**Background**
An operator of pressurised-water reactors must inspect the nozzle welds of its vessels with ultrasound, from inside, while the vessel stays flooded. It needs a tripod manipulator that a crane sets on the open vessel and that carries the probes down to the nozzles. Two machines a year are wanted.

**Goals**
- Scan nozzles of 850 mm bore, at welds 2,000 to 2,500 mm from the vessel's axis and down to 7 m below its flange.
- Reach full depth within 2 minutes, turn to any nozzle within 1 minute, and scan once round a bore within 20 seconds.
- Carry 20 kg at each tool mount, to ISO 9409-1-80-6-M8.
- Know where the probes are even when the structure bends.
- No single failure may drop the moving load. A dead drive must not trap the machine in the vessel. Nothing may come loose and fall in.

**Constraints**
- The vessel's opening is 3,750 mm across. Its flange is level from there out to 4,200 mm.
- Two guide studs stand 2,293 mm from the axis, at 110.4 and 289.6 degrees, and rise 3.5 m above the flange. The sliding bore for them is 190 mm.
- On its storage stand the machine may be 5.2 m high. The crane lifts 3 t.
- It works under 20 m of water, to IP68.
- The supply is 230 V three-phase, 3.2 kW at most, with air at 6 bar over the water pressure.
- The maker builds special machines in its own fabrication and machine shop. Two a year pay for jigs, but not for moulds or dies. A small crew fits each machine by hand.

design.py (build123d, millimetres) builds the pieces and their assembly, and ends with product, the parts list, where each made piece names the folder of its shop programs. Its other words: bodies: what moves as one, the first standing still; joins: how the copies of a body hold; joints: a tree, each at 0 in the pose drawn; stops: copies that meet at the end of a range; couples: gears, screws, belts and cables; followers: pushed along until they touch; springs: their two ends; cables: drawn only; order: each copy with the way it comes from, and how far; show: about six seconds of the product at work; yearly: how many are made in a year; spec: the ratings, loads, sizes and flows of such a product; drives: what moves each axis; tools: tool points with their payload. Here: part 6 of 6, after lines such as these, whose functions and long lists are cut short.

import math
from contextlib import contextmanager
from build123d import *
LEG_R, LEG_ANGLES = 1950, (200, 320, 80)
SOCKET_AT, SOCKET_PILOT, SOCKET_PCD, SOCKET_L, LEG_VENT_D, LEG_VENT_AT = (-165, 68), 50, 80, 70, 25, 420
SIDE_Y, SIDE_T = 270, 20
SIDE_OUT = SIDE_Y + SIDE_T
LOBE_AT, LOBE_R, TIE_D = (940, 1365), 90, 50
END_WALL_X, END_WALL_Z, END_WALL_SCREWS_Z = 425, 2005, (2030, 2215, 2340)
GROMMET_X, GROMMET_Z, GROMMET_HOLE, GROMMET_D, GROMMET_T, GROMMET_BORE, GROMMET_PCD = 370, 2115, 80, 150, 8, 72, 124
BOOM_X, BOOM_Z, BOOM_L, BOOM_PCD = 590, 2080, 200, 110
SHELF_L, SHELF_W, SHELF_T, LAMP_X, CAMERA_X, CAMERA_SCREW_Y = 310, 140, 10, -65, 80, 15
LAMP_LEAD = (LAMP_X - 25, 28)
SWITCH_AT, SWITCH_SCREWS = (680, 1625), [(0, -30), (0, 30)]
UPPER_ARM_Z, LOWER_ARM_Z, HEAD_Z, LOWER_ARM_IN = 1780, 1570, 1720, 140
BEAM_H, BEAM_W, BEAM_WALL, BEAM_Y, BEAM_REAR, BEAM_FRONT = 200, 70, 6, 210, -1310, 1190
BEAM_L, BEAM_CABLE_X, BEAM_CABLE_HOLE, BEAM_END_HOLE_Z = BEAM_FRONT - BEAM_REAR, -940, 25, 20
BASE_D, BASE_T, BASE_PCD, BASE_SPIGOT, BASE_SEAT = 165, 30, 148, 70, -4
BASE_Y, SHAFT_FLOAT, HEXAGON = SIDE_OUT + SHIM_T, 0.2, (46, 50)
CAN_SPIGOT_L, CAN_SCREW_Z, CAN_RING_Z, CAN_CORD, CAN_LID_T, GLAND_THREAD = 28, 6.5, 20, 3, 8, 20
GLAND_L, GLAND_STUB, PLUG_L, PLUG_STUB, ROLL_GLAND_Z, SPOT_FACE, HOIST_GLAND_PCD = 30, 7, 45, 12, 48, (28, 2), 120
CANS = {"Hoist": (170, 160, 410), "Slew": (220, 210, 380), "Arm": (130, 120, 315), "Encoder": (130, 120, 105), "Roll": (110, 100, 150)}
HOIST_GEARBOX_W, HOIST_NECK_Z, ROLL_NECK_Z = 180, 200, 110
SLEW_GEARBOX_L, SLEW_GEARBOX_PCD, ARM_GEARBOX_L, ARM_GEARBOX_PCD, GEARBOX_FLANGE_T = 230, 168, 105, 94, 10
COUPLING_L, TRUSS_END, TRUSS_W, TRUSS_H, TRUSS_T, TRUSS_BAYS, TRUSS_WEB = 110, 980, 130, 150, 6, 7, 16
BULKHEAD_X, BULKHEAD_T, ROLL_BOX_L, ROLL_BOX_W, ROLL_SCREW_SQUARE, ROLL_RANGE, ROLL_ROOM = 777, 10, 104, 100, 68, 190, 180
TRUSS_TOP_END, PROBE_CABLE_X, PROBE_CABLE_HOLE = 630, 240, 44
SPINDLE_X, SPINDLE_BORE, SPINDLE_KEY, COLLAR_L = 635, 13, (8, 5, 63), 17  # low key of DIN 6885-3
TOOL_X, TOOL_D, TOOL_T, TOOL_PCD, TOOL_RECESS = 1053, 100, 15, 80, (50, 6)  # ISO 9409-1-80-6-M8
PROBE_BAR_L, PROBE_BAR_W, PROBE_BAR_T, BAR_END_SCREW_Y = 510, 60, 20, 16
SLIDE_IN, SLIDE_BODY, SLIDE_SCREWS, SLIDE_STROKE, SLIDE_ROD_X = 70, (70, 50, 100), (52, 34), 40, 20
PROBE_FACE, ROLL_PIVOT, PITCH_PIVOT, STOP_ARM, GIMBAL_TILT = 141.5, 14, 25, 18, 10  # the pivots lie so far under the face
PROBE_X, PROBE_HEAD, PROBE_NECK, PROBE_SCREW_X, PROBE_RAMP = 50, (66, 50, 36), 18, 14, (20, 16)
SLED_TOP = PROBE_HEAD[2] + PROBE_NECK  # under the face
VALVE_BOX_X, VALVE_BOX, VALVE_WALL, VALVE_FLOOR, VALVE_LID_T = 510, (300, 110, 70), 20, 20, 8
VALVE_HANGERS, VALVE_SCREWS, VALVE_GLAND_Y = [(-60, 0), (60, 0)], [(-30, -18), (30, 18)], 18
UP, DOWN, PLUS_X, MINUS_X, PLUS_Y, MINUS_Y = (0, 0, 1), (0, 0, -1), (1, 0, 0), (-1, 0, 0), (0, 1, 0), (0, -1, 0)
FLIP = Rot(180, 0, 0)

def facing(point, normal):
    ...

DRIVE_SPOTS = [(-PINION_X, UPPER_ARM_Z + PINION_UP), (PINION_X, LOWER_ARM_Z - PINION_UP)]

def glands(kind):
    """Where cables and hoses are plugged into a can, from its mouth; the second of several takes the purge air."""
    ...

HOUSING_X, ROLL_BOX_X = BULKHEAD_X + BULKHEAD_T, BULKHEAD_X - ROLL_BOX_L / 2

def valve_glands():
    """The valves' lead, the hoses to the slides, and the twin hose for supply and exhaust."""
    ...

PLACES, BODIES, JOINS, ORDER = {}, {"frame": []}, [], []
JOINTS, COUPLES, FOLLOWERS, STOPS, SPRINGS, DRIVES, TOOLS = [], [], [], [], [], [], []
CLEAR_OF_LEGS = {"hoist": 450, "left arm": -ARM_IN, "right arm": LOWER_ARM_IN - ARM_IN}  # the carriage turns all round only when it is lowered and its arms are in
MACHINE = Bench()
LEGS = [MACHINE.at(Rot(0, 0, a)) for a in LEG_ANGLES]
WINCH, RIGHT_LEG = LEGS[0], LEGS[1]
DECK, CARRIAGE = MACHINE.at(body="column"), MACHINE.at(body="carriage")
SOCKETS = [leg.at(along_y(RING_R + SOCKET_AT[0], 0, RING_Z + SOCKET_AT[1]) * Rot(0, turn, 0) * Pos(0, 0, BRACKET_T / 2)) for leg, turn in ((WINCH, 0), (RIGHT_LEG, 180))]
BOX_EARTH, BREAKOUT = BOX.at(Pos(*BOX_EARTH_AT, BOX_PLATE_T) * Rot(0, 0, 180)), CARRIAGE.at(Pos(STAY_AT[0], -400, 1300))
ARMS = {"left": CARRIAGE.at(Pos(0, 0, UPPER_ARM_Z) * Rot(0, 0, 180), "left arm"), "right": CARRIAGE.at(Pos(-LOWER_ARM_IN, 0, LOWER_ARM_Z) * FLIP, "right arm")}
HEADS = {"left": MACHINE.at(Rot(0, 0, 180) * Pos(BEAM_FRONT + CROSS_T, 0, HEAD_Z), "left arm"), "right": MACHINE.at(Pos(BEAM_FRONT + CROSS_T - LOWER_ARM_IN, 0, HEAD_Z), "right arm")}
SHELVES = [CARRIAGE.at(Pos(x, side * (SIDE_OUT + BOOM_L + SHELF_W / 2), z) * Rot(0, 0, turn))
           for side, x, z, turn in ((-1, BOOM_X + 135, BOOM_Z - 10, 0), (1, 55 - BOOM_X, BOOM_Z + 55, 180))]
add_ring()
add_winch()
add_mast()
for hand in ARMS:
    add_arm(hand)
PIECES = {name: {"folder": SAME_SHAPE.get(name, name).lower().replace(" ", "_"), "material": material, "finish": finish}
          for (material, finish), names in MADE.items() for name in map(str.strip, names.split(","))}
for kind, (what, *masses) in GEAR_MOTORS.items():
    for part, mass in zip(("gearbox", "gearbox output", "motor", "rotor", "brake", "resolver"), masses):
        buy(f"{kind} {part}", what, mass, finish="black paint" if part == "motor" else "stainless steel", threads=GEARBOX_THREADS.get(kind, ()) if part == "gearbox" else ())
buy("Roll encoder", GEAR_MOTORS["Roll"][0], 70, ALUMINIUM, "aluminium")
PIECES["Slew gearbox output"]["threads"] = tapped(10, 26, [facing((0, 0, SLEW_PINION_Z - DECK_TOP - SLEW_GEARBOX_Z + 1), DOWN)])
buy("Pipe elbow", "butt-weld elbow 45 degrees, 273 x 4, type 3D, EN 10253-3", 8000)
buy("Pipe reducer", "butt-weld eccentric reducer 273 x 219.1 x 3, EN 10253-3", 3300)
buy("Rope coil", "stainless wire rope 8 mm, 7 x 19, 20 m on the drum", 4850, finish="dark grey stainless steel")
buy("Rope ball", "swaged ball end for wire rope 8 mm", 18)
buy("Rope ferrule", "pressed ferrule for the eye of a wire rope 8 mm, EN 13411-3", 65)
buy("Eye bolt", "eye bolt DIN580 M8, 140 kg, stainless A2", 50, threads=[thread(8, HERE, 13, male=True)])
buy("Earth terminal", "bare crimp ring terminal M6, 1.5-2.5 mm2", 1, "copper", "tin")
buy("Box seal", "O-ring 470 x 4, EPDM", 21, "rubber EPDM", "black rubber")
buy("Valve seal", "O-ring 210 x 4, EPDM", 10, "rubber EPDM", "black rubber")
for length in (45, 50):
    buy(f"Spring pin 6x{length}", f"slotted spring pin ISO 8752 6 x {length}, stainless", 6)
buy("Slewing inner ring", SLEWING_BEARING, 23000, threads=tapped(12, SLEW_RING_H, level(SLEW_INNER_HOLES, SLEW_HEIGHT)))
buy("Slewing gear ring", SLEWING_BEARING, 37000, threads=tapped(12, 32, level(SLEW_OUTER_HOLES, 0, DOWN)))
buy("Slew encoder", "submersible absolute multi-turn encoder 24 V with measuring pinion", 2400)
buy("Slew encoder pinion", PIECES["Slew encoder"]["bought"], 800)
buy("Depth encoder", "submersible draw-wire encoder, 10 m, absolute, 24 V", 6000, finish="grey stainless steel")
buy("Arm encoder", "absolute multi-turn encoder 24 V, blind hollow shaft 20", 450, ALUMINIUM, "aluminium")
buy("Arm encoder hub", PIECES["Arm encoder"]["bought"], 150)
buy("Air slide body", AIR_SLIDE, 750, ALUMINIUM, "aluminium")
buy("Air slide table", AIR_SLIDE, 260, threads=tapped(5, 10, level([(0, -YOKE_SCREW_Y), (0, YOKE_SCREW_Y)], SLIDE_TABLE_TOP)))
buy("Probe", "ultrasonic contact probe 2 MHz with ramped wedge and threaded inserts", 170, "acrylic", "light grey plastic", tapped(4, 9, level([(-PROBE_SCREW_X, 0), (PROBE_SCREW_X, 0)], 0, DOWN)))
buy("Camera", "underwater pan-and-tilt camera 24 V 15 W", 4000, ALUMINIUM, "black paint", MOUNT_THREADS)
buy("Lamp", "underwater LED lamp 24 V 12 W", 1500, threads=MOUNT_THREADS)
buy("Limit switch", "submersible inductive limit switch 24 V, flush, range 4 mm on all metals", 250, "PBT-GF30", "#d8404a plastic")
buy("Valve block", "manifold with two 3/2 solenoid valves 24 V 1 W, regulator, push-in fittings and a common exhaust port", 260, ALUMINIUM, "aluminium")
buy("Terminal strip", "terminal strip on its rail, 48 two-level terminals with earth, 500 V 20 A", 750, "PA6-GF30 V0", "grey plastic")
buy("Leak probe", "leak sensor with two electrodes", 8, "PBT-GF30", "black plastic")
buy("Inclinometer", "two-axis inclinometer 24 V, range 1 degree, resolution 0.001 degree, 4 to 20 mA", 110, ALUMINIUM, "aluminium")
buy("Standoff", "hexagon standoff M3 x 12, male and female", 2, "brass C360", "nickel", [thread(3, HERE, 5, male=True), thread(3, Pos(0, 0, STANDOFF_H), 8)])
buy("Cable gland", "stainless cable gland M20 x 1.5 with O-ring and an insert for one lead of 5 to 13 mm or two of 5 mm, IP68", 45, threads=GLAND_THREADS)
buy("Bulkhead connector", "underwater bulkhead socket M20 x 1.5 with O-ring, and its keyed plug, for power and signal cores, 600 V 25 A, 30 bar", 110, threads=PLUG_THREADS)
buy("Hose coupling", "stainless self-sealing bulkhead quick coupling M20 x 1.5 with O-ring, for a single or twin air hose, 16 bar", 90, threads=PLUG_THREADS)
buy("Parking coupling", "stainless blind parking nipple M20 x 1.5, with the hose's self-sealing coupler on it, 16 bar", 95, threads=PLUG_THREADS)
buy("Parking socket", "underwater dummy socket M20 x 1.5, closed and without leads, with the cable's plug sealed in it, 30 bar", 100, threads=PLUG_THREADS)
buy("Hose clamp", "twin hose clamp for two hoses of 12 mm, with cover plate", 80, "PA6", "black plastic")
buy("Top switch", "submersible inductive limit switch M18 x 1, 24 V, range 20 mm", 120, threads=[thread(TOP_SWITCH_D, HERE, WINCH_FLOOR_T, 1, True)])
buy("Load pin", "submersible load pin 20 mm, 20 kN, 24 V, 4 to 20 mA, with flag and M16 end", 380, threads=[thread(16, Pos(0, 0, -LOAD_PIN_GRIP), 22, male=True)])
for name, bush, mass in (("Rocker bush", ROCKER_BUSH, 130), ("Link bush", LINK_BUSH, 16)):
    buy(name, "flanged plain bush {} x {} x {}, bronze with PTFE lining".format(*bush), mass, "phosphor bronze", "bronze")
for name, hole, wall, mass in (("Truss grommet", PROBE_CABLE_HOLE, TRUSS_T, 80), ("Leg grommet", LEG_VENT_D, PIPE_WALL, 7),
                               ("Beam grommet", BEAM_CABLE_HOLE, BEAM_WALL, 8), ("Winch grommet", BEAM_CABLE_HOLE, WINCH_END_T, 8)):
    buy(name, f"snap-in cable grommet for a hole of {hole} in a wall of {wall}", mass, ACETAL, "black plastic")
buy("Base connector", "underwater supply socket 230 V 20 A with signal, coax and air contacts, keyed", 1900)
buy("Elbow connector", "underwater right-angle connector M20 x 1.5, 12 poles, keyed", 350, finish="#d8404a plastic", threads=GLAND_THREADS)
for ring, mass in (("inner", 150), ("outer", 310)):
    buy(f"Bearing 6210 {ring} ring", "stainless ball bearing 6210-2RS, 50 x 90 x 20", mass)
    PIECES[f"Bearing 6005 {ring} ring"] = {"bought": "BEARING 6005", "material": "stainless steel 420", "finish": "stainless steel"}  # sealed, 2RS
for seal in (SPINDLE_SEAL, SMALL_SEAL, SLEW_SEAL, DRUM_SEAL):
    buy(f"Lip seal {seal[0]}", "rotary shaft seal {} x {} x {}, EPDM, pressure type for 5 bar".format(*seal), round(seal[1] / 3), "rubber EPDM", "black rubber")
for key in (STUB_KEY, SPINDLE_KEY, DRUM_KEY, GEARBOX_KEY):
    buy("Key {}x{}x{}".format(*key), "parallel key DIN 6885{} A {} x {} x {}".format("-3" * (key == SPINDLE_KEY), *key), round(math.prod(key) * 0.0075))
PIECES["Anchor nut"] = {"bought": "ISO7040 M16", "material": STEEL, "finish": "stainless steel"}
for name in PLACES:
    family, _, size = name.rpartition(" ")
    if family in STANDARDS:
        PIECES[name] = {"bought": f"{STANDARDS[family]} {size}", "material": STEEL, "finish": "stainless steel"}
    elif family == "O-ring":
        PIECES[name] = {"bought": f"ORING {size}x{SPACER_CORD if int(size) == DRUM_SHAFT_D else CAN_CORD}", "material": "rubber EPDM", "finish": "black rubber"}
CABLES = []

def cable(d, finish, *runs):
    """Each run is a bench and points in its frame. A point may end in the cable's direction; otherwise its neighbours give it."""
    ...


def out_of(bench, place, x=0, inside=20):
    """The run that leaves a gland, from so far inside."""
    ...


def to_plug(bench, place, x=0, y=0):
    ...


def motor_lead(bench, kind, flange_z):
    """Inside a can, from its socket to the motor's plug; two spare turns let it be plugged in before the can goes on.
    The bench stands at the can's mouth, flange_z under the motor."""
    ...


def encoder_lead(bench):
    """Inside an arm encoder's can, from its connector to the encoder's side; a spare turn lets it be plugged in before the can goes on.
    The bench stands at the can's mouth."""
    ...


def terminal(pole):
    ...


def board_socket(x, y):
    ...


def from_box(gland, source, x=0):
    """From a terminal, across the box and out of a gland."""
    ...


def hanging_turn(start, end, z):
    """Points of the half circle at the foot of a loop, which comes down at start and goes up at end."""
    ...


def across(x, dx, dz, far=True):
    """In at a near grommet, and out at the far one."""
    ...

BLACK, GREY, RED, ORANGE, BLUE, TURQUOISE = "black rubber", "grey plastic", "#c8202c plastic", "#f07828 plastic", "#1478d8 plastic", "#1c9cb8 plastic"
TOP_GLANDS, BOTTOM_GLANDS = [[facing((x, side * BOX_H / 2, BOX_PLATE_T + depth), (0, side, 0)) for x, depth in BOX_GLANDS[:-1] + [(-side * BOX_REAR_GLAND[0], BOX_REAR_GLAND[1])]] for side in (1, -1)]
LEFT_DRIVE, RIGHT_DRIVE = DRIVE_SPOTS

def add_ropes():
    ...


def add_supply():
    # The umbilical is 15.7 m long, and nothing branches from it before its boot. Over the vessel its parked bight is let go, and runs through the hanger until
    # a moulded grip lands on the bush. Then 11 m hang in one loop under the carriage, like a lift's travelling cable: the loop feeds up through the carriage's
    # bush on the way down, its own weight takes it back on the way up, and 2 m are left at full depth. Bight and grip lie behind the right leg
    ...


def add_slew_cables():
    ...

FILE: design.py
def add_carriage_cables():
    left_can, right_can = cans = [CARRIAGE.at(facing((x, BASE_Y + BASE_T, z), PLUS_Y)) for x, z in DRIVE_SPOTS]
    for bench in cans:
        motor_lead(bench, "Arm", CAN_SPIGOT_L + ARM_GEARBOX_L)
    for x, z in DRIVE_SPOTS:
        encoder_lead(CARRIAGE.at(facing((x, -BASE_Y - BASE_T, z), MINUS_Y)))
    arch = lambda x, z=2335: (CARRIAGE, (x, -385, z))
    cable(10, RED, *from_box(TOP_GLANDS[2], terminal(7)), arch(-140, 2315), (CARRIAGE, (-320, -365, 2160)), across(-GROMMET_X, 12, 8), (CARRIAGE, (-410, 520, 1990), (-560, 740, 1935)),
          to_plug(left_can, *glands("Arm")))
    cable(10, RED, *from_box(TOP_GLANDS[3], terminal(11)), arch(220), (CARRIAGE, (350, -370, 2200)), across(GROMMET_X, 0, -12), (CARRIAGE, (450, 430, 1930), (580, 735, 1500)),
          to_plug(right_can, *glands("Arm")))
    for k, (shelf, side) in enumerate(zip(SHELVES, (-1, 1))):
        x, lead = -side * BOOM_X, Vector(shelf.point(*LAMP_LEAD))
        inside = [(GROMMET_X - 8, -190, GROMMET_Z - 10), (END_WALL_X, 0, END_WALL_Z + 70, PLUS_X)] if side < 0 else [(300, 160, GROMMET_Z), (0, 215, GROMMET_Z), (-280, 130, GROMMET_Z - 20), (-END_WALL_X, 0, END_WALL_Z + 70, MINUS_X)]
        cable(6, ORANGE, *from_box(TOP_GLANDS[4 + k], board_socket(16 * k - 46, 34)), arch(250 + 25 * k, 2315 - 10 * k), (CARRIAGE, (355 + 8 * k, -365, 2200)), across(GROMMET_X, 16 * k - 8, 10, False),
              (CARRIAGE, *inside, (x, side * SIDE_Y, BOOM_Z, (0, side, 0)), (x, side * (SIDE_OUT + BOOM_L), BOOM_Z - 24, (0, side, -0.3)), (lead.X - 20, lead.Y - 6 * side, lead.Z - 36)), (shelf, (*LAMP_LEAD, -4, UP), (*LAMP_LEAD, SHELF_T, UP)))
    plug = lambda spot: (CARRIAGE.at(Pos(spot[0], -BASE_Y - BASE_T - CANS["Encoder"][2] - CAN_LID_T - 36, spot[1] + 102)), (0, 0, 0, DOWN))
    cable(7, GREY, *from_box(TOP_GLANDS[6], terminal(2)), (CARRIAGE, (-140, -335, 2300), (-250, -310, 2290), (-480, -305, 2200), (-640, -400, 2095)), plug(LEFT_DRIVE))
    cable(5, GREY, *from_box(BOTTOM_GLANDS[4], terminal(18), -3), (CARRIAGE, (250, -400, 1670), (590, -450, 1605)), plug(RIGHT_DRIVE))
    cable(5, RED, *from_box(BOTTOM_GLANDS[4], terminal(19), 3), (CARRIAGE, (260, -340, 1680), (420, -305, 1635), (SWITCH_AT[0] - 45, -SIDE_OUT - 15, SWITCH_AT[1], PLUS_X)))
    cable(11, TURQUOISE, (BREAKOUT, (20, -8, 0, UP)), (CARRIAGE, (75, -400, 1505), (304, -380, 1600), (560, -400, 1585), (720, -520, 1500), (670, -520, 1220), (605, -520, 930), (790, -545, 770), (1010, -560, 990),
                                                       (965, -560, 1330), (842, -560, 1700)), (SHELVES[0], (CAMERA_X, 0, -60, UP), (CAMERA_X, 0, SHELF_T, UP)))
    cable(11, TURQUOISE, (BREAKOUT, (0, -16, 0, UP)), (CARRIAGE, (-65, -365, 1550), (-180, -335, 1780), (-320, -385, 2020)), across(-GROMMET_X, -5, -12),
          (CARRIAGE, (-400, 420, 1980), (-560, 600, 1760), (-740, 680, 1850), (-670, 645, 2020)), (SHELVES[1], (CAMERA_X, 0, -10, UP), (CAMERA_X, 0, SHELF_T, UP)))


def add_arm_cables(side):
    """Roll motor and valve box; their leads and the twin air hose run forward inside a beam, and unplug at the head."""
    head, left = HEADS[side], side == "left"
    beam_z, roll_can = (UPPER_ARM_Z if left else LOWER_ARM_Z) - HEAD_Z, head.at(Pos(ROLL_BOX_X, 0, ROLL_NECK_Z - CAN_SPIGOT_L))
    valves, hoses, air = [Pos(VALVE_BOX_X, 0, -TRUSS_H / 2) * FLIP * place for place in valve_glands()]
    inside, droop = (VALVE_BOX[0] - 31) / 2 - SPOT_FACE[1], -150 if left else -290
    for k, (finish, d, gap, rise) in enumerate(((ORANGE, 9, -4.8, 2), (BLACK, 6, 0, -6.5), (BLUE if left else BLACK, 9, 4.8, 2))):  # roll motor, valves, air
        if left:
            source = [(BREAKOUT, (20, 8, 0, UP)), (CARRIAGE, (60, -375, 1500), (200, -350, 1610))] if k == 2 else [
                *from_box(BOTTOM_GLANDS[5 + k], board_socket(58, 34) if k else terminal(21)), (CARRIAGE, (320, -345 + gap, 1630))]
            way = [(CARRIAGE, (600, -330 + gap, 1555 + rise), (900, -335 + gap, 1480 + rise), (1080, -330 + gap, 1345 + rise)),
                   (ARMS[side], *[(BEAM_REAR + x, y + gap, z + rise, *aim) for x, y, z, *aim in ((10, 320, -410), (55, 300, -90), (-5, BEAM_Y + 70, 10, MINUS_X), (-40, BEAM_Y + 35, 16, MINUS_Y),
                                                                                                   (-5, BEAM_Y, BEAM_END_HOLE_Z, PLUS_X), (60, BEAM_Y, BEAM_END_HOLE_Z, PLUS_X))])]
        else:
            source = [(BREAKOUT, (-10, -20, 0, UP)), (CARRIAGE, (-75, -375, 1550), (-190, -345, 1780), (-335, -360, 2020), (-420, -365, 2030))] if k == 2 else [
                *from_box(TOP_GLANDS[k], board_socket(-8, 34) if k else terminal(0)), (CARRIAGE, (-215, -385, 2325 + 2 * gap), (-390, -385 + gap, 2125))]
            way = [(CARRIAGE, *[(x + rise, y + gap, z) for x, y, z in ((-490, -335, 1895), (-590, -320, 1670), (-622, -315, 1400), (-615, -295, 1000), (-665, -210, 660), (-830, -60, 500), (-1010, 110, 660))]),
                   (ARMS[side], (BEAM_CABLE_X + 10 + rise, gap - BEAM_Y, 550), (BEAM_CABLE_X + rise, gap - BEAM_Y, BEAM_H / 2 - 12, DOWN), (BEAM_CABLE_X + 150, gap - BEAM_Y, rise, PLUS_X))]
        front = head, *[(x, y + gap, z + rise, *aim) for x, y, z, *aim in ((-150, BEAM_Y, beam_z, PLUS_X), (5, BEAM_Y, beam_z, PLUS_X), (105, 165, beam_z - 35), (165, 110, droop), (240, 45, droop / 2 - 95))]
        last = [[(head, (285, 15, -TRUSS_H / 2, UP), (380, 25, 10, PLUS_X), (510, 20, 25), (572, 5, TRUSS_H / 2 + 20)), to_plug(roll_can, *glands("Roll"))], [to_plug(head, valves)],
                [(head, (350, 72, -135, PLUS_X), (690, 72, -130, PLUS_X), (755, 36, -125)), to_plug(head, air)]][k]
        cable(d, finish, *source, *way, front, *last)
        if k == 1:
            cable(4, BLACK, board_socket(36 if left else 14, 34), source[1])  # cores of the second valve
    motor_lead(roll_can, "Roll", CAN_SPIGOT_L)
    for d, finish, port in ((5, BLACK, valves), (8, BLUE, air)):  # on to the valves
        cable(d, finish, (head.at(port), (0, 0, -PLUG_STUB, DOWN), (0, 0, -inside, DOWN)))
    if left:
        # Its spare 9 m are tied in a hank behind the left leg, and are let go before the mast goes down
        loop = ((165, 2850, DOWN), (165, 2050, DOWN), (265, 1950, PLUS_X), (365, 2050, UP), (365, 2850, UP), (265, 2950, MINUS_X))
        hank = WINCH.at(Pos(LEG_R, 0, 0) * Rot(0, 0, -120)), *[(x, 5 * k - 40, z, aim) for k, (x, z, aim) in enumerate((loop * 4)[:-1])]
        cable(28, BLACK, (SOCKETS[0], (0, 0, SOCKET_L, UP)), (WINCH, (1830, -200, 3480)), hank, (WINCH, (1960, -230, 3100), (2140, 20, 3130), (2245, 150, 3250), (2268, 170, 3400), (2200, 210, 3560), (2050, 200, 3660),
                                                              (1895, 200, 3605), (1760, 215, 3330)),
              (MACHINE, (-1440, -260, 2800), (-1400, -120, 2450)), (head, (165, 20, 425), (240, 0, 260), (PROBE_CABLE_X, 0, TRUSS_H / 2 + 10, DOWN), (PROBE_CABLE_X + 60, 0, -15, (3, 0, -1))))
    else:
        # From the umbilical's boot it runs behind the near plate, hangs in a loop of its own
        loop = (712, -245, 1250), (763, -290, 1090), (824, -350, 910), *hanging_turn((850, -380), (960, -220), 740), (928, -200, 880), (867, -140, 1060), (815, -90, 1280, UP)
        cable(24, BLACK, (BREAKOUT, (14, 14, 0, UP)), (CARRIAGE, (15, -325, 1405), (150, -243, 1385), (300, -243, 1350, PLUS_X), (600, -243, 1350, PLUS_X), *loop, (LOBE_AT[0], -60, LOBE_AT[1] + TIE_D / 2 + 13, PLUS_X)),
              (head, (60, -25, -310, PLUS_X), (190, 0, -TRUSS_H / 2 - 40, UP), (PROBE_CABLE_X + 60, 0, -15, PLUS_X)))
    for turn, end, sign in ((0, "upper", 1), (180, "lower", -1)):
        bar = head.at(Rot(turn, 0, 0) * Pos(TOOL_X, 0, 0), side + " head")
        bore = lambda y: [(head, (SPINDLE_X - 90, sign * y, sign * 2.6, PLUS_X)), (bar, (SPINDLE_X - TOOL_X, y, 2.6, PLUS_X), (PROBE_BAR_T + 5, y, 2.6, PLUS_X))]
        cable(5, BLUE, out_of(head, hoses, sign * 3, inside), (head, (295, sign * 3 - VALVE_GLAND_Y, -TRUSS_H / 2, UP), (370, sign * 4 - 10, -15)), *bore(2.6),
              (bar, (62, 5, 35), (32, 20, 110), (18, 48, 160), (-8, 34, 186), (SLIDE_BODY[0] / 2 - SLIDE_IN, 18, 190, MINUS_X)))
        probe = bar.at(Pos(-SLIDE_IN, 0, PROBE_BAR_L / 2 + PROBE_FACE - SLED_TOP + PROBE_NECK / 2), f"{side} {end} sled")
        cable(5, BLACK, (head, (PROBE_CABLE_X + 60, 0, sign * 4 - 15, PLUS_X)), *bore(-2.6), (bar, (56, -20, 35), (15, -48, 85), (-50, -42, 115), (-125, -35, 165), (-165, -10, 280)), (probe, (-PROBE_X - 22, 0, 0, PLUS_X)))
        cable(5, BLACK, (probe, (-PROBE_X, -20, 0, MINUS_Y), (0, -55, -8, PLUS_X), (PROBE_X, -20, 0, PLUS_Y)))


add_ropes()
add_supply()
add_slew_cables()
add_carriage_cables()
for hand in ARMS:
    add_arm_cables(hand)

product = {
    "name": "Reactor pressure vessel inspection manipulator",
    "yearly": 2,
    "pieces": PIECES,
    "bodies": BODIES,
    # Keys, dowels, spring pins and lip seals get their grip from their standard's oversize, and are drawn at nominal size
    "joins": JOINS,
    "joints": JOINTS,
    "stops": STOPS,
    "couples": COUPLES,
    "followers": FOLLOWERS,
    "springs": SPRINGS,
    "drives": DRIVES,
    "tools": TOOLS,
    # Supply, from cabinets beside the pool through the base connector on the right leg:
    #   230 V three-phase, 20 A in all, from six servo amplifiers. The cabinet has the breakers, the earth-leakage trip and the stop button,
    #   whose contactor cuts the drives and stays off until it is reset; the brakes then close, and springs draw the probes back.
    #   The controller runs either the hoist or the other five drives, never both, which keeps the supply under 3.2 kW.
    #   Earth: a core to each motor, and a screw of its own on the right leg's bracket and in the junction box.
    #   24 V 6 A for brakes, encoders, load pins, switches, valves, lamps and cameras; 2 A of it fused on the board in the junction box.
    #   Dry air for the probe slides, 6 bar over the water; purge air, 0.3 bar over the water, for the cans of slew and hoist. The other cans are only sealed.
    # Hoist motor (9 A, where its amplifier is capped, so that it pulls no more than 17 kN in a jam), resolver and two brakes, each with its own output: own amplifier, orange 13 mm cable inside the right leg; the blue hose beside it
    #   purges can and gearbox. Load pins and top switch: the cabinet's safety inputs, by the same cable and the thin black leads from the can. They close the brakes
    #   at 125% of the load, 5 mm over the top of the stroke, and when the load strays 200 N from the one that is due at the depth encoder's reading (a stage that
    #   hangs or snags, or a head that rests). That load is a table for each direction, taught on a clear run: it steps by the weight of a stage under water, 365 to 510 N,
    #   where the stops take each stage, at 1490 mm and every 1505 mm after. Within 10 mm of these five depths both loads are due; past them the step must have come.
    # Slew motor (2.5 A, peak 8 A), brake and resolver: own amplifier, umbilical, black lead round the tray; the blue hose purges its can.
    # Slew and depth encoders: amplifiers' second inputs, by the same black lead and the red leads from the slew can.
    # Arm motors (1.4 A, peak 4.5 A), brakes and resolvers: own amplifiers, umbilical, terminal strip, red leads through the grommets.
    #   The arms run out and scan together, so that weight, thrust and drag cancel on the mast; an amplifier stops its arm when the thrust stays over that of the guides.
    # Inclinometer in the junction box: terminal strip, umbilical, the controller's analogue inputs. It reads the bend and play of the mast, and the probes' places are corrected by it.
    # Arm encoders, and the limit switch that slows the right arm 180 mm before its inner stop: amplifiers' inputs, terminal strip, thin grey and red leads.
    # Roll motors (0.8 A, peak 2.5 A), brakes, resolvers and output encoders: own amplifiers, terminal strip, orange leads inside the beams.
    #   Interlock, by the arm and roll encoders on the cabinet's safety inputs: the rolls are enabled, and their brakes opened, only while both arms are 180 mm or more
    #   off their inner stops; an arm enters its last 180 mm only while both probe bars stand within 5 degrees of upright. The motors' resolvers are the second channel,
    #   and the limit switch checks the right arm's reading as it passes.
    # Four valves: the board's four outputs, black leads inside the beams; lamps: its fused rail, orange 6 mm leads.
    # Air: umbilical, a twin hose inside each arm's beam, valve, blue hose through the spindle, cylinder; the hose's second bore takes it back to the surface.
    # Leak probe in the junction box: the board's input, which reports by the terminal strip and the umbilical.
    # Cameras: turquoise cables from the umbilical. Probes: the ultrasonic instrument, by the connector on the left leg and by the umbilical and the 24 mm cable from its boot to the right head.
    "cables": CABLES,
    "order": ORDER,
    "show": [
        {"move": {"hoist": CLEAR_OF_LEGS["hoist"]}, "seconds": 0.5},  # the hoist never runs with another drive
        {"move": CLEAR_OF_LEGS, "seconds": 0.5},
        {"move": {"slew": 50}, "seconds": 1},
        {"move": {"left arm": 300, "right arm": 440}, "seconds": 1},
        {"move": {f"{side} {end} slide": SLIDE_STROKE for side in ARMS for end in ("upper", "lower")}, "seconds": 0.5},
        {"move": {"left roll": ROLL_RANGE, "right roll": -ROLL_RANGE}, "seconds": 1.5},
        {"move": {"left roll": 0, "right roll": 0}, "seconds": 0.75},
        {"move": {"hoist": 0}, "seconds": 0.75},
    ],
    "spec": {"grams": 2100000, "volts": 230, "watts": 3200, "ip": 68, "depth_m": 20},
}
